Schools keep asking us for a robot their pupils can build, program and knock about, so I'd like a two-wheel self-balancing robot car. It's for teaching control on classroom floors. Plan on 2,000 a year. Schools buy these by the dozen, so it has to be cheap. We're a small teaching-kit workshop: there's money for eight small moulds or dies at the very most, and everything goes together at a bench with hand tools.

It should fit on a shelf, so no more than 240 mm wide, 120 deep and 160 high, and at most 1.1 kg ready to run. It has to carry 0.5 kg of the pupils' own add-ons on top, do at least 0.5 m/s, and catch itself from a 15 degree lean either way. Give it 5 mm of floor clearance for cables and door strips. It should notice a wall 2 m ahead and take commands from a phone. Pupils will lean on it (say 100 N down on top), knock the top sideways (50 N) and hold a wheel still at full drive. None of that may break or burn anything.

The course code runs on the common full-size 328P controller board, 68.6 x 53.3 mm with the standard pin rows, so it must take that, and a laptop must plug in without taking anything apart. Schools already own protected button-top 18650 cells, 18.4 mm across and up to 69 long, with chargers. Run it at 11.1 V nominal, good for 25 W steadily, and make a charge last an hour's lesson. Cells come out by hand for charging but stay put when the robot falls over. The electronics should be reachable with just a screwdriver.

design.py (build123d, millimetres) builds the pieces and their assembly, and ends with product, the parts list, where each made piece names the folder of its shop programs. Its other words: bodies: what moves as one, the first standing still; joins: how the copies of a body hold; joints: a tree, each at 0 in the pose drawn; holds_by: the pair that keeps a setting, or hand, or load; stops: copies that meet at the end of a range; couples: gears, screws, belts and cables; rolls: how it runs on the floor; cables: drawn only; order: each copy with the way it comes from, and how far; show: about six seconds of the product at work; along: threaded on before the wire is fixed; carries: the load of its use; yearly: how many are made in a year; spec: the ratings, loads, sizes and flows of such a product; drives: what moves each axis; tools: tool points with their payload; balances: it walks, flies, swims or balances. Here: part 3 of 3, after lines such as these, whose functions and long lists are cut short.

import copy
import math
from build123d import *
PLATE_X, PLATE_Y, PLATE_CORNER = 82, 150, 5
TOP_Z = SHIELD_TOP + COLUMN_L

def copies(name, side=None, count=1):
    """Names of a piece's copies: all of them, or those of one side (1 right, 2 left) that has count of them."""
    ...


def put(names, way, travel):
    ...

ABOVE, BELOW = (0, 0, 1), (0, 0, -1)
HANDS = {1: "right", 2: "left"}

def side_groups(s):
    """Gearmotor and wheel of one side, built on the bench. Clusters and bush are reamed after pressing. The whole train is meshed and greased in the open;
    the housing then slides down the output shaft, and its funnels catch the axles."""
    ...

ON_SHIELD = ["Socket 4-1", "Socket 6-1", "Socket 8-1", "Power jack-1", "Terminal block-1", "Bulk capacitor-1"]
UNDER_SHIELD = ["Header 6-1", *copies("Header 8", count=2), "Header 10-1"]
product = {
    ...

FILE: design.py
    "order": [
        *side_groups(1)[0], *side_groups(2)[0],
        {"group": "shield", "steps": [
            {"put": ["Shield-1"]}, put([*ON_SHIELD, "Motor socket-3", "Motor socket-4"], ABOVE, 15), put([*copies("Switch case", count=2), *copies("Switch slider", count=2)], ABOVE, 15), put(UNDER_SHIELD, BELOW, 10),
            put("Sensor pillar-1", ABOVE, 15), put("Pillar screw-1", BELOW, 10), put(["Controller board-1", "Controller sockets-1", "Controller metal parts-1"], BELOW, 15)]},
        # The leads are soldered to their contacts on the bench, so no heat reaches the holder; each eyelet then rivets a contact and the spring's eye under it
        {"group": "minus pole", "steps": [{"put": ["Minus spring-1"]}, put("Cell contact-1", (1, 0, 0), 15)]},
        {"group": "holder", "steps": [
            {"put": ["Cell holder-1"]}, put(copies("Link spring", count=2), ABOVE, 15), put("@minus pole", (0, 1, 0), 15), put("Cell contact-3", (0, 1, 0), 15),
            put(["Cell contact-2", "Cell contact-4"], (0, -1, 0), 15), put(["Eyelet-1", "Eyelet-3"], (0, 1, 0), 15), put(["Eyelet-2", "Eyelet-4"], (0, -1, 0), 15)]},
        {"group": "top deck", "steps": [{"put": ["Top plate-1"]}, put("@holder", ABOVE, 15), put(copies("Holder screw", count=2), ABOVE, 25), put(["Nut-5", "Nut-6"], BELOW, 10)]},
        {"put": ["Base plate-1"]}, put("Grommet-1", ABOVE, 8), put(copies("Column", count=4), ABOVE, 12), put(copies("Nut", count=4), BELOW, 10),
        put(copies("Motor bracket", count=2), BELOW, 20), put(copies("Foot screw", count=8), ABOVE, 12), put(copies("Lock nut", count=8), BELOW, 10),
        *side_groups(1)[1], *side_groups(2)[1],
        put("Motor plug-1", (-1, 0, 0), 12), put("Motor plug-2", (1, 0, 0), 12),
        put("@shield", ABOVE, 25),
        put(["Tilt sensor board-1", "Tilt sensor parts-1", "Tilt sensor capacitor-1"], ABOVE, 15), put("Pillar screw-2", ABOVE, 12),
        put(["Radio header-1", "Radio board-1", "Radio chip board-1", "Radio sleeve-1"], ABOVE, 15),
        put(["Ranger board-1", "Ranger parts-1", "Ranger crystal-1", *copies("Transducer", count=2), *copies("Transducer mesh", count=2)], ABOVE, 15),
        put(["Motor plug-3", "Motor plug-4"], (-1, 0, 0), 12),
        put(copies("Column sleeve", count=4), ABOVE, 12),
        put("@top deck", ABOVE, 15), put(copies("Deck screw", count=4), ABOVE, 45), put("Power plug-1", (0, 1, 0), 15),
        put("Cell-2", ABOVE, 22), put(["Cell-1", "Cell-3"], ABOVE, 22),
    ],
    "show": [{"move": {"roll": 220}, "seconds": 1.8}, {"move": {"roll": -100}, "seconds": 2.2}, {"move": {"roll": 15}, "seconds": 1}, {"move": {"roll": -8}, "seconds": 0.5},
             {"move": {"roll": 0}, "seconds": 0.5}],
    "spec": {"grams": 900, "size": [None, 218, 141], "volts": 11.1, "watts": 25,
             # A hand leaning on the robot, a knock on the top deck, and a stalled wheel
             "loads": [{"on": "Cell holder-1", "newtons": 100, "way": [0, 0, -1]}, {"on": "Top plate-1", "newtons": 50, "way": [0, 1, 0], "at": [0, -PLATE_Y / 2, TOP_Z]},
                       *[{"joint": f"{hand} wheel", "newton_metres": 0.43} for hand in HANDS.values()]]},
}
